Research and diagnostic labs fill 96-well plates by hand, and our customers want to fill a whole column in one stroke.
We want to sell them a manual eight-channel pipette with disposable tips, as a middle-priced instrument for daily use.

1. Volume: 30 to 300 µL per channel, in steps of 1 µL, read as a number. The setting must not shift while pipetting.
2. Accuracy: each channel within 3 µL at 300 µL. Our service desk must be able to correct the delivery without changing the reading.
3. Pitch: eight tips at 9 mm, within 0.1 mm, to suit ANSI/SLAS 96-well plates.
4. Plunger: one thumb, at most 20 mm of travel in all. At most 20 N to deliver the set volume and 40 N to expel the last drop, with a step of at least 8 N between the two.
5. Tips: picked up from a rack with at most 4 N each, and airtight. Thrown off together, untouched, with at most 25 N at the thumb. Only the tips may touch the sample.
6. Strength: plunger and tip release must stand the limit forces in 4 and 5.
7. Handling: for either hand. The row of tips turns to any angle on the grip and stays there; the finger support turns at least 50° each way.
8. Size: at most 330 mm tall with tips. The head is at most 105 mm wide and 30 mm deep. At most 280 g with tips.
9. Environment: 4 to 40 °C, watery samples, wiped daily with 70% ethanol. Autoclaving is not required.
10. Care: labs clean and grease the inside every three months. The head must come off the grip and go back without recalibration.
11. Quantity: 20,000 a year.

The designer's answer:

I start with the piston, because pitch, travel and volume all meet there. The thumb has 20 mm, and some of that must expel the last drop. A 4 mm piston needs 300 / 12.57 = 23.9 mm for 300 µL, which is too long. A 6 mm piston needs only 10.6 mm, but its O-ring wants a bore of about 7.7 mm. With 9 mm between channels the cylinder can be about 8.8 mm outside, so the wall would be half a millimetre. I take 5.05 mm: 20.03 mm² × 15 mm = 300.4 µL, with about 1 mm of wall round the seal. Another 3 mm for blow-out makes 18 mm in all.

**Eight pistons that must move alike**

One bar carries all eight pistons, on a 2.97 mm rod in a reamed 3 mm bush. The outer pistons sit 31.5 mm from the rod, so tilt becomes volume. In a 10 mm bush the bar could rock the outer piston through 2 × 31.5 × 0.03 / 10 = 0.19 mm, or 3.8 µL, more than the whole allowance. At 35 mm long the same play gives 0.054 mm, or 1.1 µL.

The piston heads float sideways in T-slots, so that each finds its own cylinder. The slots leave 0.2 mm of height, which would cost 4 µL at each reversal. A small spring under every head takes it up: 20 mm of compression at 0.039 N/mm is 0.78 N, against about 0.65 N of piston weight and seal breakaway. These eight springs also do most of the returning, with one light spring round the rod.

Together they give 7.2 N at rest and 0.36 N/mm. With an estimated 2 N of seal drag, less 0.8 N of weight, the thumb feels 8.4 N at the start and 13.7 N at 15 mm.

The first stop is a sleeve held up by a separate spring, preloaded 8 mm at 1.34 N/mm. That makes a step of 10.7 N. With 7 mm, a full turn of the calibration nut would leave about 8 N, the bare limit, with no room for the spring's tolerance. The end of blow-out takes 30 N.

**Setting and reading the volume**

A spindle turns in a keyed nut and so changes the distance to the first stop. A standard M5 × 0.8 thread would give 16 µL a turn and need gearing to a decimal counter. M5 × 0.5 gives 0.5 × 20.03 = 10 µL, so the units ring can turn directly with the spindle, one digit per µL. Two more rings follow through carry pinions. The spindle's hexagon slides through the units ring, so the plunger stroke leaves the reading alone. There are 27.5 turns between the stops, so the range reaches just below 30 µL.

A spring ring with two noses clicks into ten notches on the units ring. To keep a working thumb from turning the dial, the knob drives it only when pulled up 2 mm. Pushed down, it idles. An O-ring in the knob's bore keeps either height with about 2 N, less than the plunger's 8.4 N, so the first press locks the setting by itself.

For calibration, an M18 × 1 nut shifts the sleeve and leaves the counter alone. One turn is 1 mm, or 20 µL.

**Holding a tip without jamming it**

A plain tapered nose seals by wedging. Its grip depends on how hard the user pushes, and the push comes back at ejection. With 4 N a tip I separate the two jobs. An O-ring squeezed 15% seals, and three claws in the tip snap over a shoulder and hold. I estimate 3.2 N for O-ring and claws, and the stripper bar's two springs add about 0.6 N a tip: 3.8 N to load each.

To release, a sleeve on each fitting spreads the claws. A sprung bar yields for 2 mm while they open, then pushes the tips off. The eight dry O-rings alone drag about 8 × 1.3 = 10 N, and with claws and springs I expect a peak near 26 N. A direct pusher would pass that to the thumb, over the limit. So a pinion rolls between a rack on the pusher and one on the handle: the thumb moves 10 mm, the sleeves 5 mm, and the peak falls to about 13 N.

**A head that turns and comes off**

The head's neck turns in an adapter screwed into the handle. A bought wave washer pulls its shoulder against the adapter with 70 N. With friction of 0.2 on two faces near 7.5 and 8 mm radius, that holds about 220 N·mm, or about 200 N·mm once the plunger's springs have taken their share of the preload. The piston rod only touches the spindle's flat foot, so head and handle part without disturbing stroke or setting. The finger rest turns on the handle's neck, braked by an O-ring, with stops at ±60°.

**Materials and making**

At 20,000 a year nearly everything is injection moulded. Handle, covers and ejector plates are PP-GF30, for stiffness and resistance to ethanol. Sliding and snapping pieces are mostly acetal. Link, adapter, piston bar and counter seat are PBT-GF30. Moulding asks for draft, walls near 1.3 to 1.6 mm, and windows or slides at the snaps.

Cylinder and fitting are one PVDF piece, which saves a joint in the air path. No parting line may cross its seals, so the fitting's groove is turned and the lands are formed in a cup. Pistons are stainless 316, cold headed and ground. The spindle is turned from hexagon bar. The detent ring is stamped. O-rings, screws, pins, washers and the E-clip are bought.

**Assembly**

Spindle and volume nut go up into the handle from below, then detent, counter rings and their seat; the pinions go in from the side. From above come blow-out spring, sleeve, calibration nut and hub, which is pinned to the spindle. Link, pusher guide, finger rest and pusher follow, then knob, clutch and cap. The head is built lying in its front cover: rod and bar first, then each closed cylinder with its sprung piston, pressed to the bottom of its seats. The back cover is screwed on, and the release parts snap round it. The finished head screws into the handle. Window and fascia close the front.

**Check against the brief**

1. Range and steps: met, 25 to 300 µL at 1 µL a click. Whether the setting stays put in use rests on the dial's holding torque, estimated at 19 to 25 N·mm, which is to be tested.
2. Accuracy: to be tested by weighing water. The nominal displacement is 300.4 µL. Correction without touching the reading: met.
3. Pitch: 9 mm nominal, but the 0.1 mm is not surely kept. With 0.06 mm of play a side in the cylinder seats, two neighbours could stand 2 × 0.06 = 0.12 mm off their pitch, and more at the tips' ends, so the front cover's seats nip each cylinder by 0.04 mm a side. Even then a tip, with 0.02 mm of play a side on 5 mm of nose, can lean 0.04 × 52 / 5 = 0.4 mm at its end unless O-ring and claws keep it straight, so the pitch is to be measured there. Unless they are shown to do so, the nose needs longer or closer lands before release.
4. Travel: met, 18 mm. Forces: 13.7 N, or 16.4 N if the seals stick, and 30 N. The step is 10.7 N, or 9.4 N with the calibration nut a full turn up, and there still 0.9 × 9.4 = 8.5 N if the spring is a tenth too weak. All are within limits by calculation; that step and the seal drag are to be tested. 13.7 N is firm for a day's work, but softer springs might not bring tight seals back.
5. Tips: 3.8 N to load, barely under the 4 N, and 13 N to eject are estimates to be tested, as is the seal. If loading proves too stiff, the stripper springs must be softer. Bore and groove need about ±0.03 mm, which is tight for moulding the tip. Sample touching only the tips: met in normal use, as 300 µL rises about 35 mm in the tip and the fitting begins at 51.5 mm.
6. Strength: to be tested. At 25 N the pinion's teeth see 25 / (6 × 0.6 × 0.22) = 32 MPa. Link, coupling ring and release parts can get twice the thumb's force, 50 N; they and the plunger's stops at 40 N have still to be worked out.
7. Handling: met, any angle and ±60°. The holding friction is to be tested. With the plunger down, its springs and seals take about 16 N off the washer's preload, and a sideways push of (70 − 16) × 8 / 153 = 2.8 N at the tips lifts the head's shoulder; more preload would make it stiff to turn. This stays open: the neck needs a closer or longer fit in the adapter, to keep the head from rocking.
8. Size: met, 299.5 mm with the knob raised, head 92.4 × 25 mm. I aimed at 220 g; the pieces add up to about 247 g with tips, inside the limit but over my aim.
9. Environment: materials chosen for it; wiping and temperature are to be tested.
10. Care: coming off and going back without recalibration is met. To grease the pistons the release parts and the adapter come off, and the head is opened at four self-tapping screws, whose threads in plastic are to be tested for repeated use. So are the front cover's seats, since a cylinder taken out for cleaning must be pressed in again and still be nipped. The ejector's coupling ring has ramped catches so that it can be prised out, which also makes them weaker than square ones; their hold, estimated at 13 N, must be proved against the ejector spring's 5.4 N.
11. Quantity: the processes suit it. Price is not costed, so the middle price you want is not shown yet.

One more weak spot: the handle has only 0.9 mm of wall between its M20 thread and the recess for the name tag. Its stress under a sideways knock on the head must be worked out, and the recess made shallower if it is too high.

design.py (build123d, millimetres) builds the pieces and their assembly, and ends with product, the parts list, where each made piece names the folder of its shop programs. Its other words: bodies: what moves as one, the first standing still; joins: how the copies of a body hold; joints: a tree, each at 0 in the pose drawn; stops: copies that meet at the end of a range; couples: gears, screws, belts and cables; followers: pushed along until they touch; springs: their two ends; order: each copy with the way it comes from, and how far; show: about six seconds of the product at work; stands: false if it is held, hung or bolted down; planet: wheels on a carrier; pushed: stays until it is moved on; bends: pressed aside as the other moves; yearly: how many are made in a year; spec: the ratings, loads, sizes and flows of such a product. Part 1 of 2:

FILE: design.py
"""Manual 8-channel pipette, 30 to 300 microlitres, with clip-on tips."""
from functools import cache
from math import acos, cos, degrees, pi, radians, sin, tan

from build123d import *


DRAFT = 0.6
SLOPE = tan(radians(DRAFT))
PLAY = 0.1
PRESS, WELD = 0.04, 0.15  # a side: a press fit, and what melts in an ultrasonic shear joint
WALL, COVER_WALL = 1.6, 1.3
ON = (Align.CENTER, Align.CENTER, Align.MIN)

# Metering: 20 mm2 x 15 mm = 300 microlitres, 10 to a turn, with half a turn to spare between the stops
CHANNELS, PITCH = 8, 9
CHANNEL_X = [(i - (CHANNELS - 1) / 2) * PITCH for i in range(CHANNELS)]
PISTON_D, PISTON_L, HEAD_D, HEAD_H = 5.05, 41, 7.8, 1.6
STROKE, BLOW_OUT, LEAD, TURNS = 15, 3, 0.5, 27.5
LOCK_LIFT, EJECT, SWIVEL = 2, 10, 60
RELEASE = EJECT / 2

# Tips and fittings, heights from the tips' ends
TIP_L, RIB_Z, SILL_Z, RIM_Z, CLAW_W, CLAW_WINDOW = 62, 39.5, 57.2, 61.2, 1.2, 3.2
CLAWS = [(0, 0), (90, 1.4), (-90, -1.4)]  # three round the collar: the way each window opens, and its offset
FITTING_Z, LATCH_Z, TIP_SEAL_Z, LAND_Z, FLARE_Z = 51.5, 58.5, 54.2, 55.5, 58.2
OVERTRAVEL = 0.25  # a tip goes so far past its latched place, for the claws to swing in
TIP_BORE_R, CLAW_R, MOUTH_R, STEM_R, TIP_PLAY = 2.37, 2.55, 3.7, 2.85, 0.02  # the claws pass the O-ring freely
TIP_GROOVE_R, TIP_GROOVE_W = TIP_BORE_R - 0.85, 1.3  # the O-ring is squeezed 15%
SLEEVE_R, SLEEVE_T = STEM_R + 0.07, 0.62
STRIPPER_Z, STRIPPER_W, STRIPPER_D, STRIPPER_H, DECK = TIP_L + 0.15, 91.8, 22.2, 10.5, 1.5  # its springs close the gap to the rims
STRIPPER_LIFT, STRIPPER_DROP, STRIPPER_SPRING_X, BARB_X, BARB_W, BARB_Y = 2, 1.5, 39, 27, 6, 8.95

# Lower module, heights from the lower edge of the ejector plates
MODULE_Z = 76
MODULE_W, MODULE_H, MODULE_D, FOOT_D, CROWN_Z, EDGE_R = 92.4, 78.6, 25, 22, 56, 4.5
BAND_H, PANEL_TOP_X, PANEL_FOOT_X, PANEL_R, SEAM, SEAM_X = 10.7, 15.8, 19.2, 6, 0.3, 44.8
CHEEK_X, TAB_X, TAB_Z, TAB_H, SKIRT_H, CATCH_Z = 43.7, 41.5, 2.5, 3.5, 8.5, -7
FLOOR_Z, SHELF_Z, CYLINDER_Z, SUMP_Z, GLAND_Z, CYLINDER_TOP, KEY_W, KEY_L = 2, 21.6, 1.5, 3, 24.6, 30.8, 2, 8.4
BARREL_R, GLAND_R, RING_T, EAR_H, HEAD_Z, BAR_H, LIP_R, GUIDE_X = 3.7, 3.39, 1.2, 5.5, 62, 7.5, 3.45, 27
SCREWS = [(x, z) for x in (-39.7, 39.7) for z in (16, 68)]
SCREW_Y, WELL_Z, WELL_R, ADAPTER_Z, NECK_R, NECK_TOP, NECK_PLAY = 2.5, 94, 4.4, 77, 6.75, 102, 0.08
NECK_FOOT_R = NECK_R + SLOPE * (WELL_Z - ADAPTER_Z)
BUSH_Z, BUSH_L, BUSH_R, BUSH_SEAT, ROD_D, ROD_PLAY, ROD_Z, E_CLIP_D = 71, 35, 2.6, 4, 3, 0.03, 64.7, 2.3
DOWELS, DOWEL_R, BOSS_SPIGOT_R, DOWEL_H = [(x, z) for x in (-4.7, 4.7) for z in (BUSH_Z + 2, WELL_Z - 2)], 0.9, 1.9, 1.1
POST_H = (MODULE_Z - STRIPPER_Z - 2 * DECK - STRIPPER_LIFT) / 2
COUPLING_H, COLLAR_R, COLLAR_BORE_R, SPIGOT_R, LUG_X, LUG_W = 3, 10, 8.2, 9.2, 14.5, 8.4
PRONG_X, PRONG_Y, PRONG_H, FINGER_W = 13.3, 2.4, 6, 8

# Handle, heights from its foot
HANDLE_Z = 162
FOOT_R, SHOULDER_R, SHOULDER_Z, REST_Z, RETAINER_Z, HANDLE_H = 12.2, 12.9, 86, 89, 102, 104.5
JOURNAL_R, CROWN_R, REST_R, REST_SEAL_Z, LUG_ANGLE, LUG_H = 11.2, 10, 13.2, 92, 16, 2.5
PANE_W, PANE_Z, PANE_H, PANE_R, PANE_PEGS = 15.5, 1.6, 59.4, 11.15, (23.1, 58.3)
DISPLAY = 6.8, 25.8, 28.8  # width, sill, height
TAG_W, TAG_Z, TAG_H, TAG_T = 10, 2.4, 19, 0.25
ADAPTER_D, ADAPTER_H, CALIBRATION_D, FINE_PITCH, WAVE_H, SHIM_T, CLIP_T, CLIP_R = 20, 8, 18, 1, 4, 1, 1, 5.9
CLIP_Z = ADAPTER_H + WAVE_H + SHIM_T
SEAT_Z = CLIP_Z + 0.5
BORE_R, BORE_Z, LEDGE_Z, LEDGE_TOP, CALIBRATION_Z, CALIBRATION_H, BRAKE_Z = 9.37, 18, 79.5, 81.3, 96.5, 8, 103
SPINDLE_Z, HEX, SPINDLE_D, STUB_D, STUB_L, RELIEF_D, RELIEF_W = 46, 6, 5, 3.9, 11.5, 4.2, 1.5
NUT_Z, NUT_H, WASHER_Z, WASHER_T, HUB_PIN_Z, HUB_PIN_L, HUB_FLAT, SLEEVE_FLAT = 74.5, 8, 39, 0.5, 105.7, 10, 4.95, 7.9
HUB_Z = NUT_Z + NUT_H + TURNS * LEAD
KNOB_Z, BUTTON_Z, CAP_Z, BUTTON_R = 108.5, 128.5, 132.8, 10.6
CLUTCH_Z, CLUTCH_H, CLUTCH_FLATS, FLATS_H, POST_R, SNAP_Z = 128.3, 2.4, 4, 1.6, 2.8, 120.5
POCKET_H, LEAD_IN, RIDGE_R, SCREW_HEAD_H, CUP_R, CAP_WINDOW = 1.6, 0.4, 3.05, 1.83, 7.6, (6.8, -3.2, -1.65)
RISE = HANDLE_Z - MODULE_Z
ROD_L, ROD_GROOVE = RISE + SPINDLE_Z - ROD_Z, [RISE + WASHER_Z + WASHER_T - ROD_Z + z for z in (-0.05, 0.6)]

# Counter
COUNTER_Z, RING_PITCH, DRUM_R, DIGITS = 31, 7, 8.55, 10
COUNTER_M, RING_TEETH, CARRY_TEETH, ARBOR_R, PIN_D, AXLE_L = 0.8, 20, 8, 5.3, 1.5, 20
CARRY_X, CARRY_Z, CARRY_GAP = COUNTER_M * (RING_TEETH + CARRY_TEETH) / 2, COUNTER_Z + 2.8, 8.6
BAND, NOTCH_H, MESH_Z, MESH_H = 1.5, 3.2, 3, 2.3  # a ring's bands of teeth, and the pinion's between two drums
CARRY_R, AXLE_Z = COUNTER_M * (CARRY_TEETH / 2 + 1), CARRY_Z + RING_PITCH - AXLE_L / 2
UNITS_Z = COUNTER_Z + 2 * RING_PITCH
UNITS_H, THRUST_Z, RIB_R, BACKING_R = 9.7, 6.5, 7.9, 7
CLICK_R, CLICK_H, CLICK_ANGLE = (4.6, 5.6), 1.15, 38  # a crown of ten V notches
CLICK_Z = UNITS_Z + UNITS_H + 0.2
DETENT_R, DETENT_BORE_R, DETENT_T, KEYWAY_R, KEYWAY_W = 8.8, 4.6, 0.15, RIB_R - PLAY, 1.75
NOSE_R, NOSE_ANGLE, NOSE_FLAT, NOSE_PRELOAD = 2, 45, 0.5, 0.4
NOSE_X = (2 * NOSE_R + DETENT_T) * sin(radians(NOSE_ANGLE)) + NOSE_FLAT * cos(radians(NOSE_ANGLE))
NOSE_DROP = (2 * NOSE_R + DETENT_T) * (1 - cos(radians(NOSE_ANGLE))) + NOSE_FLAT * sin(radians(NOSE_ANGLE))
DETENT_Z = CLICK_Z + (NOSE_R + DETENT_T) * (1 / cos(radians(CLICK_ANGLE)) - 1) + NOSE_DROP - NOSE_PRELOAD

# Ejector drive
SIDE_X, LINK_R, LINK_H, PUSHER_R, EDGE_X, TRIM_X, GUIDE_Z, PUSHER_Z = 8.8, 9, 50, 11.2, 8.3, 10.5, 42.5, 44
GEAR_M, GEAR_TEETH, GEAR_ANGLE, GEAR_W, GEAR_X, GEAR_Z, TRUNNION_R, FORK_W = 0.6, 10, 25, 6, 14.3, 81, 1.1, 9
GEAR_R = GEAR_M * GEAR_TEETH / 2
RAIL_Y, LIP_Y, LIP_Z, PERCH_X, PERCH_W, PERCH_Z, POCKET_TOP = 9.2, 7.4, 72, 15.5, 4.6, 54.5, 71
PEG_X, PEG_Y, PEG_Z, PEG_R = 14.2, 6.3, (58, 88.4), 0.9
SWEEP_R = REST_R + 0.25

SPRINGS = {  # wire, outside, active coils, free length, fitted length
    "Blow-out spring": (1.2, 16.2, 4, 22, CALIBRATION_Z - RING_T - LEDGE_TOP),
    "Return spring": (0.4, 6.8, 19, 52, RISE + WASHER_Z - WELL_Z),
    "Piston spring": (0.36, 6.1, 20, 50, HEAD_Z - CYLINDER_TOP - RING_T),
    "Seal spring": (0.45, 6.6, 3, 7, CYLINDER_TOP - GLAND_Z - 1 - RING_T),
    "Ejector spring": (0.5, 4.8, 12, 21, POCKET_TOP - PERCH_Z),
    "Stripper spring": (0.45, 5, 6, 15.5, MODULE_Z - STRIPPER_Z - 2 * DECK),
}


def polar(r, angle):
    return r * cos(radians(angle)), r * sin(radians(angle))


def turned(*points, mode=Mode.ADD, arc=360, toward=None):
    """Revolves (radius, z) corners about Z: all round, or a sector centred on an angle."""
    with BuildSketch(Plane.XZ.rotated((0, 0, 0 if toward is None else toward - arc / 2))) as section:
        Polygon(*points, align=None)
    return revolve(section.sketch, Axis.Z, arc, mode=mode)


def tube(inner, outer, z0, z1, **how):
    return turned((inner, z0), (outer, z0), (outer, z1), (inner, z1), **how)


def slab(x0, x1, width, z0, z1, y=0, mode=Mode.ADD):
    with Locations(((x0 + x1) / 2, y, z0)):
        return Box(abs(x1 - x0), width, z1 - z0, align=ON, mode=mode)


def gear(module, teeth, tip_r, angles=None, backlash=0.16, pressure_angle=20, root_fillet=0):
    """An involute gear's outline, with all its teeth or only those at the given angles. Filleted teeth keep their width down to the root."""
    pitch_r, pressure = module * teeth / 2, radians(pressure_angle)
    base_r, root_r = pitch_r * cos(pressure), pitch_r - 1.25 * module
    half = lambda r: degrees((pi / 2 - backlash) / teeth + tan(pressure) - pressure - tan(acos(base_r / r)) + acos(base_r / r))
    with BuildSketch() as tooth:
        with BuildLine():
            flanks = [ThreePointArc(*[polar(r, side * half(r)) for r in (base_r, pitch_r, tip_r)]) for side in (-1, 1)]
            Line(flanks[0] @ 1, flanks[1] @ 1)
            foot = [(0, (flank @ 0).Y) for flank in flanks[::-1]] if root_fillet else [(0, 0)]
            Polyline(flanks[1] @ 0, *foot, flanks[0] @ 0)
        make_face()
    with BuildSketch() as outline:
        Circle(root_r)
        for angle in angles or [360 * i / teeth for i in range(teeth)]:
            add(tooth.sketch, rotation=angle)
        if root_fillet:
            fillet(outline.vertices().sort_by_distance((0, 0))[:2 * teeth], root_fillet)
    return outline.sketch


def rack(side, numbers, width):
    """Rack teeth and their backing on one side of the ejector pinion."""
    step, root = pi * GEAR_M, GEAR_X + side * (GEAR_R + 1.25 * GEAR_M)
    with BuildSketch(Plane.XZ) as teeth:
        with Locations([(root, GEAR_Z + (i + 0.5) * step) for i in numbers]):
            Trapezoid(1.6, 1.25, 90 - GEAR_ANGLE, rotation=90 * side, align=(Align.CENTER, Align.MIN))
    extrude(teeth.sketch, width / 2, both=True)
    slab(root, root + side * 0.5, width, GEAR_Z + numbers[0] * step, GEAR_Z + (numbers[-1] + 1) * step)


def bore_r(z):
    return BORE_R - SLOPE * (z - BORE_Z)


def handle_outside(gap=0, mode=Mode.ADD):
    return turned((0, 0), (FOOT_R + gap, 0), (SHOULDER_R + gap, SHOULDER_Z), (0, SHOULDER_Z), mode=mode)


def handle_bore():
    """M20 x 1 for adapter and counter seat, the counter's room, the ledge, the blow-out room and M18 x 1 for the calibration nut."""
    low, high, thread_z = ADAPTER_D / 2, CALIBRATION_D / 2, CALIBRATION_Z - 2
    with BuildPart() as bore:
        turned((0, 0), (10.9, 0), (10.9, 1), (low, 1), (low, BORE_Z), (BORE_R, BORE_Z), (bore_r(LEDGE_Z), LEDGE_Z), (4, LEDGE_Z),
               (4, LEDGE_TOP), (8.3, LEDGE_TOP), (8.45, thread_z), (high, thread_z), (high, BRAKE_Z - 1.5), (high + 0.05, HANDLE_H),
               (0, HANDLE_H), toward=0)
    return bore.part


def pane(gap):
    """The fascia's field on the front of the handle."""
    with BuildPart() as field:
        slab(-PANE_W / 2 - gap, PANE_W / 2 + gap, 8, PANE_Z - gap, PANE_Z + PANE_H + gap, y=-PANE_R)
        Cylinder(PANE_R, HANDLE_H, align=ON, mode=Mode.SUBTRACT)
    return field.part


def fascia_pegs(r, reach, mode):
    with BuildSketch(Plane.XZ.offset(PANE_R + 0.3)) as pegs:  # shear joints for ultrasonic welding
        with Locations([(0, z) for z in PANE_PEGS]):
            Circle(r)
    extrude(pegs.sketch, -reach, mode=mode)


def make_handle():
    with BuildPart() as handle:
        handle_outside()
        turned((0, SHOULDER_Z), (JOURNAL_R, SHOULDER_Z), (JOURNAL_R - 0.05, RETAINER_Z), (CROWN_R, RETAINER_Z), (CROWN_R, RETAINER_Z + 1.3),
               (CROWN_R + 0.35, RETAINER_Z + 1.3), (CROWN_R + 0.35, RETAINER_Z + 1.7), (CROWN_R, HANDLE_H), (0, HANDLE_H))
        add(handle_bore(), mode=Mode.SUBTRACT)
        # O-ring groove and stop slot for the finger rest
        tube(CROWN_R, REST_R, REST_SEAL_Z - 1, REST_SEAL_Z + 1, mode=Mode.SUBTRACT)
        tube(CROWN_R, REST_R, RETAINER_Z - LUG_H - 0.3, RETAINER_Z, arc=2 * SWIVEL + LUG_ANGLE, toward=90, mode=Mode.SUBTRACT)
        # Four ribs key the volume nut; two of them run through the detent spring and back it with a step
        for start, r, width, z in ((45, RIB_R, 1.6, CLICK_Z + 0.2), (45, BACKING_R, 1.2, DETENT_Z + DETENT_T), (135, RIB_R, 1.6, DETENT_Z + 1.7)):
            with BuildSketch(Plane.XY.offset(z)):
                with PolarLocations(r + 1, 2, start):
                    Rectangle(2, width)
            extrude(amount=LEDGE_Z - z, taper=-DRAFT)
        # Recesses for fascia, tag and window
        add(pane(PLAY), mode=Mode.SUBTRACT)
        fascia_pegs(PEG_R - WELD, 3, Mode.SUBTRACT)
        fascia_pegs(PEG_R, 0.3 + LEAD_IN, Mode.SUBTRACT)
        tube(PANE_R - TAG_T, PANE_R + 1, TAG_Z - PLAY, TAG_Z + TAG_H + PLAY, arc=degrees((TAG_W + 0.3) / PANE_R), toward=-90, mode=Mode.SUBTRACT)
        add(make_window(1), mode=Mode.SUBTRACT)
        opening(*DISPLAY)
        # Opening for the carry pinions, and press seats for their axle
        slab(7, 14, CARRY_GAP, CARRY_Z - PLAY, CARRY_Z + 2 * RING_PITCH, mode=Mode.SUBTRACT)
        with BuildSketch(Plane.XY.offset(AXLE_Z - PLAY)):
            with Locations((CARRY_X, 0)):
                Circle(PIN_D / 2 - PRESS)
                Rectangle(2, PIN_D - 2 * PRESS, align=(Align.MIN, Align.CENTER))
        extrude(amount=AXLE_L + 2 * PLAY, mode=Mode.SUBTRACT)
        # Fixed rack, perch of the ejector spring, and grooves for the pusher guide
        with BuildSketch(Plane.YZ.offset(GEAR_X - GEAR_R - 1.25 * GEAR_M)):
            with Locations((0, GEAR_Z - RELEASE / 2)):
                Rectangle(GEAR_W + 0.6, RELEASE + 8)
        extrude(amount=3, taper=-3, mode=Mode.SUBTRACT)
        rack(-1, range(-4, 1), GEAR_W + 1)
        slab(12, PERCH_X + 2.1, PERCH_W, PERCH_Z - 2, PERCH_Z)
        for side in (-1, 1):
            slab(EDGE_X - 0.15, EDGE_X + 1.15, 4, LIP_Z - EJECT, SHOULDER_Z, y=side * (LIP_Y + 1.85), mode=Mode.SUBTRACT)
    return handle.part


def opening(width, z, high, margin=0, mode=Mode.SUBTRACT):
    """An upright oblong through the front of the handle."""
    with BuildSketch(Plane.XZ.offset(8)) as oblong:
        with Locations((0, z + high / 2)):
            Rectangle(width + 2 * margin, high + 2 * margin)
    return extrude(oblong.sketch, 6, taper=-DRAFT, mode=mode)


def make_fascia():
    with BuildPart() as fascia:
        add(pane(0))
        handle_outside(mode=Mode.INTERSECT)
        opening(*DISPLAY)
        opening(TAG_W, TAG_Z, TAG_H, -0.5)
        fascia_pegs(PEG_R, 2.1, Mode.ADD)
    return fascia.part


def make_window(margin=0.9):
    with BuildPart() as window:
        tube(PANE_R - 1.05, PANE_R, 0, PANE_H)
        opening(*DISPLAY, margin, Mode.INTERSECT)
    return window.part


def make_tag():
    with BuildPart() as tag:
        tube(PANE_R - TAG_T, PANE_R, 0, TAG_H, arc=degrees(TAG_W / PANE_R), toward=-90)
    return tag.part


def make_thrust_ring():
    with BuildPart() as ring:
        tube(JOURNAL_R + 0.2, REST_R + PLAY, 0, REST_Z - SHOULDER_Z - PLAY)
        fillet(ring.edges().filter_by(GeomType.CIRCLE).sort_by(SortBy.RADIUS)[-2:], 0.7)
    return ring.part


HOOK_BACK = [(15, 16.3), (0, 17), (-8, 19.2), (-16, 22.8), (-24, 25), (-31, 22.4), (-36, 16.6), (-38.4, 9.5)]
HOOK_THROAT = [(12.7, 6), (13.8, 11.5), (15.8, 16), (20, 20.2), (25, 21.9), (30, 20.1), (34, 16), (36.2, 10.3)]
SCOOP, SCOOP_R = (-8, 0, 29.5), 12
HOOK_PLAN = [(-3, 12.4), (-14, 10.6), (-26, 9.8), (-34, 8), (-37.4, 4), (-38.1, 0)]

HOOK_DISH = [(0.33, 11.6, -0.1), (0.44, 10.6, 1), (0.55, 10.2, 1.2), (0.66, 9.6, 1.1), (0.77, 8.4, 0.8), (0.87, 6.4, 0.45), (0.96, 3, -0.1)]  # way along the back, half width, depth


def hook_dish():
    """The hollow between the two rims of the hook's back."""
    back = Edge.make_spline([(x, 0, z) for x, z in HOOK_BACK])
    with BuildPart() as dish:
        for way, half, depth in HOOK_DISH:
            with BuildSketch(Plane(back @ way, x_dir=(0, 1, 0), z_dir=-(back % way))):
                with BuildLine():
                    ThreePointArc((-half, 0.5), (0, -depth), (half, 0.5))
                    Polyline((half, 0.5), (half, 2), (-half, 2), (-half, 0.5))
                make_face()
        loft()
    return dish.part


def make_finger_rest():
    seat, top = RETAINER_Z - REST_Z - PLAY, 26
    with BuildPart() as rest:
        with BuildSketch(Plane.XZ) as throat:
            with BuildLine():
                Spline(*HOOK_THROAT)
                Polyline(HOOK_THROAT[-1], (40, HOOK_THROAT[-1][1] + 1), (40, top), (JOURNAL_R, top), HOOK_THROAT[0])
            make_face()
            fillet(throat.vertices().sort_by_distance(HOOK_THROAT[-1])[0], 0.7)
        revolve(axis=Axis.Z)
        with BuildSketch():
            with BuildLine():
                edge = Spline(*HOOK_PLAN, *[(x, -y) for x, y in HOOK_PLAN[-2::-1]])
                Line(edge @ 1, edge @ 0)
            make_face()
        extrude(amount=top, dir=(0, 0, 1), mode=Mode.INTERSECT)
        Cone(REST_R - 0.2, REST_R + 0.1, top, align=ON)
        with BuildSketch(Plane.XZ):
            with BuildLine():
                Spline(*HOOK_BACK)
                Polyline(HOOK_BACK[-1], (HOOK_BACK[-1][0], -1), (HOOK_BACK[0][0], -1), HOOK_BACK[0])
            make_face()
        extrude(amount=20, both=True, mode=Mode.INTERSECT)
        fillet(rest.faces().sort_by(SortBy.AREA).filter_by(GeomType.EXTRUSION)[-1].edges(), 0.6)
        turned((0, 0), (JOURNAL_R + 0.5, 0), (JOURNAL_R + 0.16, 1), (JOURNAL_R + 0.05, seat), (12.05, seat), (12.2, top), (0, top), mode=Mode.SUBTRACT)
        with Locations(SCOOP):
            Sphere(SCOOP_R, mode=Mode.SUBTRACT)
        add(hook_dish(), mode=Mode.SUBTRACT)
        tube(CROWN_R + 0.4, 12, seat - LUG_H, seat, arc=LUG_ANGLE, toward=90)  # stop lug
    return rest.part


def make_retainer():
    with BuildPart() as ring:
        turned((CROWN_R + 0.3, PLAY), (11.95, PLAY), (11.95, 2.5), (CROWN_R + 0.45, 2.5), (CROWN_R + 0.45, 1.3), (CROWN_R, 1.3), (CROWN_R, 0.5))
        slab(-11.1, 11.1, 2, 1.3, 2.5, mode=Mode.SUBTRACT)  # two notches to prise it off
    return ring.part


def make_calibration_nut():
    r, groove = CALIBRATION_D / 2, BRAKE_Z - CALIBRATION_Z
    with BuildPart() as nut:
        turned((5.45, 0), (r, 0), (r, groove), (r - PLAY, groove), (r - PLAY, CALIBRATION_H), (5.35, CALIBRATION_H))
        tube(r - 0.8, r, groove - 0.7, groove + 0.7, mode=Mode.SUBTRACT)  # an O-ring brakes the thread
        with BuildSketch(Plane.XY.offset(CALIBRATION_H)):  # pockets for the service tool
            for angle in range(0, 360, 90):
                SlotArc(Edge.make_circle(6.8, start_angle=angle + 22, end_angle=angle + 68), 1.3)
        extrude(amount=-3, mode=Mode.SUBTRACT)
    return nut.part


def make_stop_sleeve():
    high = CALIBRATION_Z - LEDGE_TOP - BLOW_OUT
    with BuildPart() as sleeve:
        turned((3.95, 0), (6.6, 0), (6.72, high - RING_T), (8.25, high - RING_T), (8.25, high), (5.62, high), (5.5, RING_T), (3.95, RING_T))
        split(bisect_by=Plane.YZ.offset(SLEEVE_FLAT), keep=Keep.BOTTOM)  # a flat for the gate
    return sleeve.part


def make_spindle():
    shoulder, seat = NUT_Z - SPINDLE_Z, HUB_Z - SPINDLE_Z
    r, root, stub = SPINDLE_D / 2, RELIEF_D / 2, STUB_D / 2
    with BuildPart() as spindle:  # a flat foot for the piston rod, hexagon key, M5 x 0.5 and a cross-drilled stub
        with BuildSketch():
            RegularPolygon(HEX / 2, 6, major_radius=False)
        extrude(amount=shoulder)
        turned((0, shoulder), (root, shoulder), (root, shoulder + RELIEF_W), (r, shoulder + RELIEF_W), (r, seat - 0.3), (r - 0.3, seat),
               (stub, seat), (stub, seat + STUB_L - 0.3), (stub - 0.3, seat + STUB_L), (0, seat + STUB_L))
        with Locations((0, 0, HUB_PIN_Z - SPINDLE_Z)):
            Cylinder(PIN_D / 2, HEX, rotation=(90, 0, 0), mode=Mode.SUBTRACT)
    return spindle.part


def make_volume_nut(hole=SPINDLE_D):
    face = LEDGE_Z - NUT_Z
    with BuildPart() as nut:
        turned((hole / 2, 0), (3.7, 0), (3.75, face - 2.5), (8.6, face - 2.5), (8.6, face), (3.75, face), (3.7, NUT_H), (hole / 2, NUT_H))
        with PolarLocations(BACKING_R + 1, 4, 45):
            Box(3, 2.3, NUT_H, align=ON, mode=Mode.SUBTRACT)
    return nut.part


def make_hub():
    stop, collar, groove = LEDGE_TOP + BLOW_OUT + RING_T + STROKE - HUB_Z, KNOB_Z - 0.4 - HUB_Z, SNAP_Z - HUB_Z
    top, bore, deep = CLUTCH_Z + FLATS_H - HUB_Z, (STUB_D + PLAY) / 2, STUB_L + 0.3
    with BuildPart() as hub:  # it slips onto the spindle's stub and is pinned
        turned((bore, 0), (3.7, 0), (3.7, stop), (5.25, stop), (5.25, collar - 0.4), (4.85, collar), (3.17, collar), (3.17, collar + 8),
               (POST_R, collar + 9), (POST_R, top), (0.89, top), (0.81, top - 8), (1, top - 8), (1.5, deep), (bore, deep))
        tube(2, 4, groove - 0.7, groove + 0.7, mode=Mode.SUBTRACT)
        for side in (-1, 1):
            slab(-3, 3, 2, top - FLATS_H, top, y=side * (CLUTCH_FLATS / 2 + 1), mode=Mode.SUBTRACT)
        with Locations((0, 0, HUB_PIN_Z - HUB_Z)):
            Cylinder(PIN_D / 2, 2 * HUB_PIN_L, rotation=(0, 90, 0), mode=Mode.SUBTRACT)
        slab(-3, 3, 2, stop, collar, y=HUB_FLAT + 1, mode=Mode.SUBTRACT)  # a flat for the gate
    return hub.part


def clutch_teeth(gap, *rows, mode=Mode.ADD):
    """Ten teeth through rows of height, half angle at the root and half angle at the tip."""
    sections = []
    for z, root, tip in rows:
        tooth = (4.2, -root), (5.1, -tip), (5.1, tip), (4.2, root)
        with BuildSketch(Plane.XY.offset(z)) as section:
            Polygon(*[polar(r + gap, 360 * i / DIGITS + angle) for i in range(DIGITS) for r, angle in tooth], align=None)
        sections.append(section.sketch)
    loft(sections, ruled=True, mode=mode)


def make_clutch_wheel():
    with BuildPart() as wheel:  # its teeth are pointed below, and find the knob's pocket
        clutch_teeth(0, (0, 4, 2), (LEAD_IN, 12, 5), (CLUTCH_H, 12, 5))
        with BuildSketch():
            Circle(POST_R + 0.03)
            Rectangle(6, CLUTCH_FLATS + 0.06, mode=Mode.INTERSECT)
        extrude(amount=FLATS_H, mode=Mode.SUBTRACT)
        Hole(1.2)
    return wheel.part


def make_knob():
    brim, top, floor, ridge = BUTTON_Z - KNOB_Z, CAP_Z - KNOB_Z, CLUTCH_Z - LOCK_LIFT - KNOB_Z, SNAP_Z - LOCK_LIFT / 2 - KNOB_Z
    with BuildPart() as knob:
        with BuildSketch(Plane.XZ) as section:
            with BuildLine():
                Polyline((10.1, brim), (8.85, brim), (8.8, top - 0.2), (0, top - 0.2), (0, 0), (4.45, 0), (4.62, 16.3), (6, 16.5))
                RadiusArc((6, 16.5), (10.1, brim), -5.5)
            make_face()
            fillet(section.vertices().sort_by_distance((4.6, 16.3))[0], 0.8)
        revolve(axis=Axis.Z)
        # Bore that clears the lock's O-ring but for one ridge, windows for the cap's barbs, clutch pocket and keyways
        mouth = floor + POCKET_H
        turned((0, 0), (3.36, 0), (3.25, ridge - 0.9), (RIDGE_R, ridge), (3.25, ridge + 0.9), (3.33, mouth), (CUP_R, mouth),
               (CUP_R + 0.05, top), (0, top), mode=Mode.SUBTRACT)
        slab(-BUTTON_R, BUTTON_R, CAP_WINDOW[0], top + CAP_WINDOW[1], top + CAP_WINDOW[2], mode=Mode.SUBTRACT)
        clutch_teeth(0.25, (floor, 12, 5), (mouth - LEAD_IN, 12, 5), (mouth, 16, 14), mode=Mode.SUBTRACT)
        with Locations((0, 0, brim)), PolarLocations(8.2, 4, 45):
            Box(2, 1.4, top, align=ON, mode=Mode.SUBTRACT)
    return knob.part


def make_range_ring():
    high = CAP_Z - BUTTON_Z
    with BuildPart() as ring:
        with BuildSketch(Plane.XZ):
            with BuildLine():
                Polyline((10.1, high), (8.87, high), (8.92, 0), (10.1, 0))
                ThreePointArc((10.1, 0), (BUTTON_R, high / 2), (10.1, high))
            make_face()
        revolve(axis=Axis.Z)
        with PolarLocations(8.6, 4, 45):  # keys that turn the knob
            Box(1, 1.2, high, align=ON)
    return ring.part


def make_cap():
    pivot, skirt = CLUTCH_Z + CLUTCH_H + SCREW_HEAD_H - CAP_Z, CUP_R - 0.02
    with BuildPart() as cap:  # a small pivot takes the thumb's force to the clutch screw, so that the lowered knob idles
        with BuildSketch(Plane.XZ):
            with BuildLine():
                Polyline((0, 1.9), (0, pivot), (1.3, pivot), (1.8, 0.7), (6.4, 1.2), (6.5, -3), (skirt, -3), (skirt, 0), (10.1, 0))
                Spline((10.1, 0), (8.4, 2), (6, 2.7), (3, 2.2), (0, 1.9), tangents=[(-0.4, 1), (-1, 0)])  # dished for the thumb
            make_face()
        revolve(axis=Axis.Z)
        for angle in (0, 180):  # barbs
            turned((7, -3), (skirt, -3), (8, -2.1), (8, -1.8), (7, -1.8), arc=40, toward=angle)
    return cap.part


def carry_drum(high):
    """A number drum over two carry teeth; its rim locks the pinion but for one notch."""
    step = 360 / RING_TEETH
    extrude(gear(COUNTER_M, RING_TEETH, DRUM_R, [step / 2, 3 * step / 2]), BAND)
    tube(0, DRUM_R, BAND, high)
    with BuildSketch(Plane.XY.rotated((0, 0, step))) as notch:
        Polygon((7, -0.5), (7.5, -0.55), (8.7, -1.05), (8.7, 1.05), (7.5, 0.55), (7, 0.5), align=None)
    extrude(notch.sketch, NOTCH_H, mode=Mode.SUBTRACT)
    with Locations((0, 0, NOTCH_H + 0.4)), PolarLocations(DRUM_R, DIGITS, -90):  # a tick for each digit
        Box(0.5, 0.5, high, align=ON, mode=Mode.SUBTRACT)


def make_number_ring():
    top = RING_PITCH - PLAY
    with BuildPart() as ring:
        carry_drum(top - PLAY - BAND)
        with BuildSketch(Plane.XY.offset(top - PLAY - BAND)):
            add(gear(COUNTER_M, RING_TEETH, DRUM_R), rotation=180 / RING_TEETH)
        extrude(amount=BAND - PLAY)
        Cylinder(6.6, top, align=ON)
        Cone(ARBOR_R + PLAY, ARBOR_R + PLAY - SLOPE * top, top, align=ON, mode=Mode.SUBTRACT)
    return ring.part


def make_units_ring():
    floor, half = CLICK_Z - UNITS_Z, CLICK_H / tan(radians(CLICK_ANGLE))
    with BuildPart() as ring:  # it stands on the arbor's end; a crown of ten notches and a hexagon hole
        carry_drum(UNITS_H)
        Cone(ARBOR_R - 0.05, ARBOR_R - 0.12, THRUST_Z, align=ON, mode=Mode.SUBTRACT)
        tube(*CLICK_R, UNITS_H, floor + CLICK_H)
        for i in range(DIGITS):
            with BuildSketch(Plane.XZ.rotated((0, 0, 45 + 360 * i / DIGITS))):
                Polygon((0, floor), (2 * half, floor + 2 * CLICK_H), (-2 * half, floor + 2 * CLICK_H), align=None)
            extrude(amount=DRUM_R, mode=Mode.SUBTRACT)
        with BuildSketch(Plane.XY.offset(UNITS_H)):
            RegularPolygon(HEX / 2 + 0.08, 6, major_radius=False, rotation=30)
        extrude(amount=-UNITS_H, taper=-DRAFT, mode=Mode.SUBTRACT)
    return ring.part


def make_carry_pinion():
    top = RING_PITCH - PLAY
    with BuildPart() as pinion:  # every other tooth is long
        Cone(1.8, 1.9, top, align=ON)
        with BuildSketch(Plane.XY.offset(MESH_Z)):
            add(gear(COUNTER_M, CARRY_TEETH, CARRY_R))
        extrude(amount=MESH_H)
        with BuildSketch(Plane.XY.offset(top)):
            add(gear(COUNTER_M, CARRY_TEETH, CARRY_R, range(45, 360, 90)))
        extrude(amount=MESH_Z + MESH_H - top)
        Hole(PIN_D / 2 + 0.08)
    return pinion.part


def detent_strip(half):
    """A square of strip with one rounded V across it."""
    middle = NOSE_R + DETENT_T / 2
    with BuildPart() as strip:
        with BuildLine(mode=Mode.PRIVATE) as fold:
            Line((-half, DETENT_T / 2), (-NOSE_X, DETENT_T / 2))
            bend = JernArc((-NOSE_X, DETENT_T / 2), (1, 0), middle, -NOSE_ANGLE)
            for angle in (2 * NOSE_ANGLE, -NOSE_ANGLE):
                flank = Line(bend @ 1, bend @ 1 + (bend % 1) * NOSE_FLAT)
                bend = JernArc(flank @ 1, flank % 1, middle, angle)
            Line(bend @ 1, (half, DETENT_T / 2))
        with BuildSketch(Plane.YZ.offset(-half)):
            Rectangle(2 * half, DETENT_T, align=(Align.CENTER, Align.MIN))
        sweep(path=Plane.XZ * fold.wire())
    return strip.part


def detent_plan():
    with BuildSketch() as plan:
        Circle(DETENT_R)
        Circle(DETENT_BORE_R, mode=Mode.SUBTRACT)
        with PolarLocations(KEYWAY_R + 1, 2):
            RectangleRounded(2, KEYWAY_W, 0.3, mode=Mode.SUBTRACT)
    return plan.sketch


def make_detent_spring():
    with BuildPart() as spring:  # drawn free; backed at its keyways, it presses two noses on the crown: 2.4 N in a notch, 6.3 N on a crest
        add(detent_strip(DETENT_R + 1))
        extrude(detent_plan(), 2 * NOSE_DROP, both=True, mode=Mode.INTERSECT)
    return spring.part


def make_counter_seat():
    band, top, end = BORE_Z - SEAT_Z, COUNTER_Z - PLAY - SEAT_Z, UNITS_Z + THRUST_Z - SEAT_Z
    nose = ARBOR_R - SLOPE * (end - 1 - top)
    with BuildPart() as seat:  # M20 x 1, screwed against the step in the handle; the rings turn on its hollow arbor
        turned((8.2, 0), (ADAPTER_D / 2, 0), (ADAPTER_D / 2, band), (BORE_R - PLAY, band), (bore_r(COUNTER_Z) - PLAY, top), (ARBOR_R, top),
               (nose, end - 1), (nose - 0.45, end), (3.95, end), (4.2, top - 1.4), (7.8, top - 1.4))
        slab(-1, 1, ADAPTER_D, 0, 1.2, mode=Mode.SUBTRACT)  # slots for the assembly key
    return seat.part


def make_ejector_pinion():
    with BuildPart() as pinion:
        extrude(gear(GEAR_M, GEAR_TEETH, GEAR_R + GEAR_M, backlash=0.1, pressure_angle=GEAR_ANGLE, root_fillet=0.2), GEAR_W / 2, both=True)
        Cylinder(TRUNNION_R, FORK_W)
    return pinion.part


def side_round(r, z0, z1, mode=Mode.ADD):
    with Locations((SIDE_X, 0, z0)):
        return Cylinder(r, z1 - z0, rotation=(0, 0, 180), align=ON, mode=mode)


def make_link():
    top, channel = GEAR_Z + 2.5, 2 * (PRONG_Y + PLAY)
    with BuildPart() as link:
        side_round(LINK_R, 0, top)
        fillet(link.edges().sort_by(Axis.Z)[0], 1.2)
        side_round(LINK_R - 1.4, WALL, PERCH_Z - 2 - WALL, Mode.SUBTRACT)
        split(bisect_by=Plane.YZ.offset(SIDE_X + 0.5))
        handle_outside(0.15, Mode.SUBTRACT)
        with Locations((CARRY_X, 0, CARRY_Z)):  # room for the carry pinions over the whole stroke
            Cylinder(CARRY_R + 0.2, 2 * RING_PITCH + RELEASE + 0.2, align=ON, mode=Mode.SUBTRACT)
        slab(CARRY_X + CARRY_R + 0.25, SIDE_X + LINK_R - 0.7, 3.2, CARRY_Z, PERCH_Z - 2.5)  # keeps the carry pinions in mesh
        # Under the pusher it narrows to a window, through which the spring is put in, and a fork for the pinion
        for side in (-1, 1):
            slab(0, 20, 6, LINK_H, top, y=side * (FORK_W / 2 + 3), mode=Mode.SUBTRACT)
        slab(0, 20, PERCH_W + 0.6, PERCH_Z - 2 - PLAY, POCKET_TOP, mode=Mode.SUBTRACT)
        slab(0, 20, GEAR_W + 0.4, POCKET_TOP + WALL, top, mode=Mode.SUBTRACT)
        with BuildSketch(Plane.XZ):
            with Locations((GEAR_X - 2, GEAR_Z)):
                SlotCenterToCenter(4, 2 * (TRUNNION_R + PLAY))
        extrude(amount=FORK_W, both=True, mode=Mode.SUBTRACT)
        # The coupling ring's prongs come through the floor and catch on two ribs
        for side in (-1, 1):
            slab(PRONG_X - PLAY, SIDE_X + LINK_R - 1.4, 1, 1, PRONG_H, y=side * (channel + 1) / 2)
        slab(PRONG_X - PLAY, LUG_X + PLAY, channel, 0, WALL, mode=Mode.SUBTRACT)
    return link.part


def make_coupling_ring():
    top, root, catch = COUPLING_H - 0.2, COUPLING_H - 1, COUPLING_H + PRONG_H
    with BuildPart() as ring:
        slab(10, LUG_X, LUG_W, 0, COUPLING_H)  # the link's floor presses on this lug
        tube(0, FOOT_R + 0.15, top, COUPLING_H, mode=Mode.SUBTRACT)
        turned((SPIGOT_R + PLAY, 0), (11.1, 0), (11.4, 0.3), (11.4, top), (SPIGOT_R + 0.6, top), (SPIGOT_R + 0.6, 1.15), (SPIGOT_R + PLAY, 1.15))
        # Two ramped prongs snap into the link, which lifts the ring by them; the service tool prises them out at the slot between
        with BuildSketch(Plane.YZ.offset(PRONG_X)):
            Polygon((1, root), (PRONG_Y, root), (PRONG_Y, catch), (PRONG_Y + 0.5, catch + 0.35), (PRONG_Y + 0.5, catch + 0.7), (1.8, catch + 2.8),
                    (1, catch + 2.8), align=None)
            mirror(about=Plane.YZ)
        extrude(amount=LUG_X - PRONG_X, dir=(1, 0, 0))
        slab(PRONG_X, LUG_X, 2, root, COUPLING_H, mode=Mode.SUBTRACT)
    return ring.part


def make_pusher_guide():
    with BuildPart() as guide:
        side_round(PUSHER_R + PLAY, GUIDE_Z, REST_Z)
        slab(TRIM_X, 25, 25, PUSHER_Z, REST_Z, mode=Mode.SUBTRACT)
        side_round(LINK_R + 0.15, GUIDE_Z, PUSHER_Z, Mode.SUBTRACT)
        slab(0, TRIM_X, 2 * RAIL_Y, PUSHER_Z, REST_Z, mode=Mode.SUBTRACT)
        slab(0, GEAR_X + GEAR_R + 1.25 * GEAR_M, GEAR_W + 0.6, GUIDE_Z, PUSHER_Z, mode=Mode.SUBTRACT)  # passes the pinion
        for z in PEG_Z:  # lugs for the pusher's pegs
            with BuildSketch(Plane.XY.offset(z)):
                with Locations((SIDE_X, 0)):
                    Circle(LINK_R + 0.4)
                Rectangle(2 * PEG_X, 25, mode=Mode.INTERSECT)
                Rectangle(40, FORK_W + 0.5, mode=Mode.SUBTRACT)
            extrude(amount=2, both=True)
            with Locations(*[Pos(PEG_X, side * PEG_Y, z) * Rot(0, 90, 0) for side in (-1, 1)]):
                CounterBoreHole(PEG_R - WELD, PEG_R, LEAD_IN, PEG_X)
        split(bisect_by=Plane.YZ.offset(EDGE_X))
        turned((0, 0), (SHOULDER_R + 0.15, 0), (SHOULDER_R + 0.15, SHOULDER_Z), (SWEEP_R, SHOULDER_Z), (SWEEP_R, HANDLE_H),
               (0, HANDLE_H), mode=Mode.SUBTRACT)
        for side in (-1, 1):  # lips that run in the handle's grooves
            slab(EDGE_X, EDGE_X + 1, 3, LIP_Z, SHOULDER_Z, y=side * (LIP_Y + 1.5))
    return guide.part


PUSHER_ROWS = [(REST_Z, 0), (92, 0.1), (95, 0.7), (98, 2.2), (100.5, 3.7), (103, 4.3), (107, 4.3)]  # height, flare toward the thumb


def pusher_form(inset):
    r = PUSHER_R - inset
    with BuildPart() as form:
        for z, flare in PUSHER_ROWS:
            with BuildSketch(Plane.XY.offset(z)):
                with Locations((SIDE_X, 0)):
                    Ellipse(r + flare, r, rotation=180)
        loft()
        with BuildSketch(Plane.XZ):
            with BuildLine():
                pad = ThreePointArc((-8, 105.8 - inset), (12, 105 - inset), (26, 101.8 - inset))
                Polyline(pad @ 1, (26, 110), (-8, 110), pad @ 0)
            make_face()
        extrude(amount=15, both=True, mode=Mode.SUBTRACT)
        if not inset:
            fillet(form.faces().sort_by(Axis.Z)[-1].edges(), 1.2)
        side_round(r, PUSHER_Z - inset, REST_Z)
    return form.part


def make_pusher():
    with BuildPart() as pusher:
        add(pusher_form(0))
        add(pusher_form(1.7), mode=Mode.SUBTRACT)
        split(bisect_by=Plane.YZ.offset(EDGE_X))
        slab(0, TRIM_X, 25, 0, REST_Z, mode=Mode.SUBTRACT)
        slab(GEAR_X, GEAR_X + GEAR_R + 1.25 * GEAR_M, GEAR_W + 0.6, GEAR_Z - 3, GEAR_Z + RELEASE + 3, mode=Mode.SUBTRACT)
        rack(1, range(-1, 4), GEAR_W)
        with BuildSketch(Plane.YZ.offset(12.5)):  # pegs, as shear joints for ultrasonic welding
            with Locations([(side * PEG_Y, z) for side in (-1, 1) for z in PEG_Z]):
                Circle(PEG_R)
        extrude(amount=4.5)
        Cylinder(SWEEP_R, 110, align=ON, mode=Mode.SUBTRACT)
    return pusher.part


def adapter_bore():
    low, r = ADAPTER_Z - RISE, NECK_FOOT_R + NECK_PLAY
    with BuildPart() as bore:  # it follows the neck's taper
        turned((0, low), (r + 0.3, low), (r, low + 0.5), (NECK_R + NECK_PLAY, ADAPTER_H), (0, ADAPTER_H))
    return bore.part


def make_adapter():
    low = ADAPTER_Z - RISE
    with BuildPart() as adapter:  # M20 x 1, with two holes for the service tool
        turned((0, low), (8, low), (8, 0), (10.8, 0), (10.8, 1), (ADAPTER_D / 2, 1), (ADAPTER_D / 2, ADAPTER_H), (0, ADAPTER_H))
        add(adapter_bore(), mode=Mode.SUBTRACT)
        with Locations(Pos(0, 0, -2.5) * Rot(90, 0, 0)):
            Cylinder(1.25, 20, mode=Mode.SUBTRACT)
    return adapter.part


def make_neck_clip():
    with BuildPart() as clip:  # the counter seat's skirt shuts it in
        with BuildSketch():
            Circle(7.6)
            Circle(CLIP_R, mode=Mode.SUBTRACT)
            Polygon((0, 0), polar(30, -74), polar(30, 74), align=None, mode=Mode.SUBTRACT)
        extrude(amount=CLIP_T)
    return clip.part


@cache
def module_form(inset=0, half_w=None, floor=0, drop=0):
    """The front half of the module's outside, or of a layer inside it; drop lowers the crown."""
    half_w = half_w or MODULE_W / 2 - inset
    lean, y, top = (MODULE_D - FOOT_D) / 2 / CROWN_Z, inset - MODULE_D / 2, MODULE_H - inset - drop
    flank = lambda z: (y + lean * (CROWN_Z - z), z)
    with BuildPart() as form:
        with BuildSketch(Plane.YZ):
            with BuildLine():
                Polyline((0, top), (0, floor), flank(floor + SLOPE * FOOT_D / 2), flank(CROWN_Z - drop))
                Bezier(flank(CROWN_Z - drop), flank(top - 9), (0.65 * y, top - 0.2), (0, top))
            make_face()
        extrude(amount=half_w, both=True)
        draft(form.faces().filter_by(Axis.X), Plane.XZ, 1)
        ends = form.faces().sort_by(Axis.X)
        fillet([e for f in (ends[0], ends[-1]) for e in f.edges() if e.center().Y < -1 and e.center().Z > floor + 1], EDGE_R - inset)
    return form.part


def wings(inset):
    """The two fields beside the ejector plate, where the cover stands flush with it."""
    with BuildPart() as fields:
        with BuildSketch(Plane.XZ) as field:
            Polygon((PANEL_FOOT_X + inset, BAND_H + inset), (50, BAND_H + inset), (50, 80), (PANEL_TOP_X + inset, 80), align=None)
            fillet(field.vertices().sort_by_distance((0, 0))[0], PANEL_R - inset)
        extrude(amount=14, taper=DRAFT)
        mirror(about=Plane.YZ)
    return fields.part


@cache
def cover_form(inset):
    """Flush wings, and a sunk middle over which the ejector plate slides."""
    with BuildPart() as form:
        add(module_form(inset))
        add(wings(inset), mode=Mode.INTERSECT)
        add(module_form(WALL + 0.2 + inset, CHEEK_X - SEAM - inset, FLOOR_Z + inset, RELEASE))
    return form.part


def cover(boss_r, seat_r):
    clip, low, high = RISE + CLIP_Z, BUSH_Z + BUSH_SEAT, WELL_Z - BUSH_SEAT
    with BuildPart() as seams:  # a fine line sets off each end
        for side in (-1, 1):
            slab(side * SEAM_X, side * (SEAM_X + SEAM), MODULE_D, 0, MODULE_H)
        add(module_form(SEAM), mode=Mode.SUBTRACT)
    with BuildPart() as room:  # less the cylinders' shelf, the bar's guide ribs and the screw bosses
        add(cover_form(COVER_WALL))
        with BuildSketch(Plane.XZ):
            with Locations((0, SHELF_Z + 0.78)):
                Rectangle(MODULE_W, 1.15)
            with Locations(SCREWS):
                Circle(boss_r)
        extrude(amount=14, taper=-DRAFT, mode=Mode.SUBTRACT)
        with BuildSketch(Plane.XZ.offset(5.2)):
            with Locations((-GUIDE_X, CYLINDER_TOP + 5), (GUIDE_X, CYLINDER_TOP + 5)):
                Rectangle(1, MODULE_H, align=(Align.CENTER, Align.MIN))
        extrude(amount=9, taper=-DRAFT, mode=Mode.SUBTRACT)
    with BuildPart() as shell:
        add(cover_form(0))
        add(seams.part, mode=Mode.SUBTRACT)
        turned((0, CROWN_Z), (8, CROWN_Z), (8, ADAPTER_Z), (NECK_FOOT_R + 0.3, ADAPTER_Z), (NECK_FOOT_R, ADAPTER_Z + 0.5), (NECK_R, WELL_Z),
               (NECK_R, NECK_TOP - 0.4), (NECK_R - 0.4, NECK_TOP), (0, NECK_TOP), arc=180, toward=-90)
        add(room.part, mode=Mode.SUBTRACT)
        # Two seats that shut in the guide bush, the spring's well, the clip's groove, and keyed seats for the cylinders
        turned((0, CROWN_Z), (6, CROWN_Z), (6, BUSH_Z), (BUSH_R, BUSH_Z), (BUSH_R, low), (WELL_R, low), (WELL_R, high), (BUSH_R, high),
               (BUSH_R, WELL_Z), (WELL_R, WELL_Z), (WELL_R, NECK_TOP), (0, NECK_TOP), mode=Mode.SUBTRACT)
        tube(CLIP_R, 8, clip - 0.2, clip + CLIP_T, mode=Mode.SUBTRACT)
        with GridLocations(PITCH, 0, CHANNELS, 1):
            Cylinder(seat_r, GLAND_Z, align=ON, mode=Mode.SUBTRACT)
            with Locations((0, 0, SHELF_Z - 0.5)):
                Box(KEY_W + 0.12, KEY_L + 0.3, 2.5, align=ON, mode=Mode.SUBTRACT)
    return shell.part

def dowels(gap, way, mode):
    """Tapered pegs across the neck and spigots on the screw bosses, which line the covers up."""
    with BuildSketch(Plane.XZ) as pegs:
        with Locations(DOWELS):
            Circle(DOWEL_R + gap)
        with Locations(SCREWS):
            Circle(BOSS_SPIGOT_R + gap)
    extrude(pegs.sketch, way * (DOWEL_H + 5 * gap), taper=5, mode=mode)


def make_front_cover():
    with BuildPart() as front:  # cored holes for ST2.2 screws
        add(cover(2.4, BARREL_R - PRESS))  # its seats nip the cylinders, which keeps their pitch
        dowels(0, -1, Mode.ADD)
        with BuildSketch(Plane.XZ.offset(-DOWEL_H)):
            with Locations(SCREWS):
                Circle(0.9)
        extrude(amount=9.9 + DOWEL_H, taper=DRAFT, mode=Mode.SUBTRACT)
    return front.part


def make_back_cover():
    with BuildPart() as back:  # screw wells
        add(cover(3.4, BARREL_R + 0.06))
        dowels(0.03, 1, Mode.SUBTRACT)
        with Locations(*[Pos(x, -SCREW_Y, z) * Rot(90, 0, 0) for x, z in SCREWS]):
            Cylinder(1.2, 2 * SCREW_Y, mode=Mode.SUBTRACT)
            Cone(2.3, 2.45, 12, align=ON, mode=Mode.SUBTRACT)
    return back.part


def make_ejector_plate():
    ring, face = RISE - COUPLING_H, -FOOT_D / 2 - PLAY
    with BuildPart() as plate:
        add(module_form())
        with BuildSketch(Plane.XZ.rotated((0, 0, 180))):  # half a collar, which runs out in the face as a V
            with BuildLine():
                Polyline((10.4, MODULE_H + 0.2), (COLLAR_R, MODULE_H + 0.6), (COLLAR_R, ring), (SPIGOT_R, ring), (SPIGOT_R, ring + 1.2),
                         (SPIGOT_R + 0.5, ring + 1.5), (SPIGOT_R + 0.5, ring + 1.8), (SPIGOT_R, RISE - 0.3), (0, RISE - 0.3), (0, CROWN_Z),
                         (MODULE_D / 2 - 0.15, CROWN_Z))
                ThreePointArc((MODULE_D / 2 - 0.15, CROWN_Z), (12.15, 67), (10.4, MODULE_H + 0.2))
            make_face()
        revolve(axis=Axis.Z, revolution_arc=180)
        add(module_form(WALL, 50, -1), mode=Mode.SUBTRACT)
        add(wings(-SEAM), mode=Mode.SUBTRACT)
        Cylinder(COLLAR_BORE_R, RISE, align=ON, mode=Mode.SUBTRACT)
        for side in (-1, 1):  # the bead stands on one finger, so that the coupling ring passes it by going oval
            slab(side * FINGER_W / 2, side * COLLAR_R, MODULE_D, ring, RISE, mode=Mode.SUBTRACT)
        for side in (-1, 1):  # notches, each with a ledge that snaps behind a tab of the release bar
            slab(side * (CHEEK_X - 0.15), side * 50, 30, -1, BAND_H + 1, mode=Mode.SUBTRACT)
            slab(side * (TAB_X + 0.5), side * 50, 30, TAB_Z - 0.12, TAB_Z + TAB_H + 0.03, mode=Mode.SUBTRACT)
            slab(side * (TAB_X - 0.15), side * 50, 1.84, TAB_Z - 0.12, TAB_Z + TAB_H + 0.03, y=face, mode=Mode.SUBTRACT)
    return plate.part


def barbs(y, reach, z, lead):
    """Four catches with a flat face at z and a lead-in, on the walls at y and -y."""
    with BuildSketch(*[Plane.YZ.offset(x) for x in (-BARB_X, BARB_X)]) as section:
        Polygon((y, z), (reach, z), (reach, z + lead / 4), (y, z + lead), align=None)
        mirror(about=Plane.YZ)
    extrude(section.sketch, BARB_W / 2, both=True)


def make_release_bar():
    with BuildPart() as bar:
        with BuildSketch():  # two cheeks, whose tabs hold the plates
            RectangleRounded(MODULE_W, FOOT_D + SEAM, EDGE_R)
            Rectangle(2 * CHEEK_X, MODULE_D, mode=Mode.SUBTRACT)
        extrude(amount=BAND_H - SEAM, taper=DRAFT)
        with BuildSketch():  # the covers' end lines run on down the cheeks
            with GridLocations(2 * SEAM_X + SEAM, 0, 2, 1):
                Rectangle(SEAM, MODULE_D)
            RectangleRounded(MODULE_W - 2 * SEAM, FOOT_D - SEAM, EDGE_R - SEAM, mode=Mode.SUBTRACT)
        extrude(amount=BAND_H, mode=Mode.SUBTRACT)
        with BuildSketch(Plane.XY.offset(TAB_Z)):
            RectangleRounded(MODULE_W - 0.2, FOOT_D + PLAY, EDGE_R)
            Rectangle(2 * TAB_X, MODULE_D, mode=Mode.SUBTRACT)
            Rectangle(2 * TAB_X + 1.3, FOOT_D - WALL, mode=Mode.SUBTRACT)
            Rectangle(MODULE_W, FOOT_D - 2 * WALL, mode=Mode.SUBTRACT)
        extrude(amount=TAB_H)
        for inset, mode in ((0, Mode.ADD), (DECK, Mode.SUBTRACT)):
            for z, length, width in ((-SKIRT_H, 87.8, 17.7), (-inset, 88 - 0.3 * inset, 17.5)):
                with BuildSketch(Plane.XY.offset(z)):
                    RectangleRounded(length - 2 * inset, width - 2 * inset, 2 - inset)
            loft(mode=mode)
        for side in (-1, 1):
            slab(side * (TAB_X + 0.6), side * (CHEEK_X + 1), 17, 0, FLOOR_Z)
        barbs(BARB_Y - 0.3, BARB_Y + 0.45, CATCH_Z, -1.5)
        with GridLocations(PITCH, 0, CHANNELS, 1):
            Hole(3.85)
        with Locations((0, 0, -DECK - POST_H)), GridLocations(2 * STRIPPER_SPRING_X, 0, 2, 1):
            Cone(1.6, 1.9, POST_H, align=ON)
    return bar.part


def make_stripper_bar():
    with BuildPart() as bar:
        with BuildSketch(Plane.XY.offset(STRIPPER_H)):
            RectangleRounded(STRIPPER_W, STRIPPER_D, 2.5)
        extrude(amount=-STRIPPER_H, taper=DRAFT)
        fillet(bar.edges().group_by(Axis.Z)[0], 0.6)
        with BuildSketch(Plane.XY.offset(STRIPPER_H)):
            RectangleRounded(STRIPPER_W - 2 * DECK, STRIPPER_D - 2 * DECK, 1)
        extrude(amount=DECK - STRIPPER_H, taper=DRAFT, mode=Mode.SUBTRACT)
        with GridLocations(PITCH, 0, CHANNELS, 1):
            Hole(3.8)
        # Catches over windows, and posts in the springs, which meet the release bar's once the claws are open
        with GridLocations(2 * BARB_X, 2 * BARB_Y, 2, 2):
            Box(BARB_W, 1.1, DECK, align=ON, mode=Mode.SUBTRACT)
        barbs(BARB_Y + 0.8, BARB_Y, MODULE_Z + CATCH_Z + STRIPPER_DROP - STRIPPER_Z, 2)
        with Locations((-STRIPPER_SPRING_X, 0, DECK), (STRIPPER_SPRING_X, 0, DECK)):
            Cone(1.9, 1.6, POST_H, align=ON)
    return bar.part


def make_opener_sleeve():
    flange, barb = MODULE_Z - DECK - RIM_Z, MODULE_Z + 0.15 - RIM_Z
    foot, neck = SLEEVE_R + SLEEVE_T, SLEEVE_R + SLEEVE_T + SLOPE * barb
    with BuildPart() as sleeve:  # it rides on the stem, and floats in the release bar on two snap fingers
        turned((SLEEVE_R + 0.07, 0), (foot - 0.12, 0), (foot, 0.3), (neck, flange - 0.8), (4.3, flange - 0.8), (4.3, flange), (neck, flange),
               (neck, barb), (4.2, barb), (neck, barb + 1), (neck - SLEEVE_T, barb + 1), (SLEEVE_R, 0.3))
        slab(-2, 2, PITCH, barb - 7, barb + 1, mode=Mode.SUBTRACT)
    return sleeve.part


def rod_profile(stock=0):
    r = (ROD_D - ROD_PLAY) / 2 + stock
    return [(0, 0), (2.2, 0), (2.4, 0.2), (2.4, 1), (2.2, 1.2), (r + 0.1, 1.2), (r, 1.3), (r, ROD_L - 0.8), (0.7, ROD_L), (0, ROD_L)]


def make_piston_rod():
    with BuildPart() as rod:  # its small end face bears on the spindle's foot; groove for DIN 6799
        turned(*rod_profile())
        tube(E_CLIP_D / 2, ROD_D, *ROD_GROOVE, mode=Mode.SUBTRACT)
    return rod.part
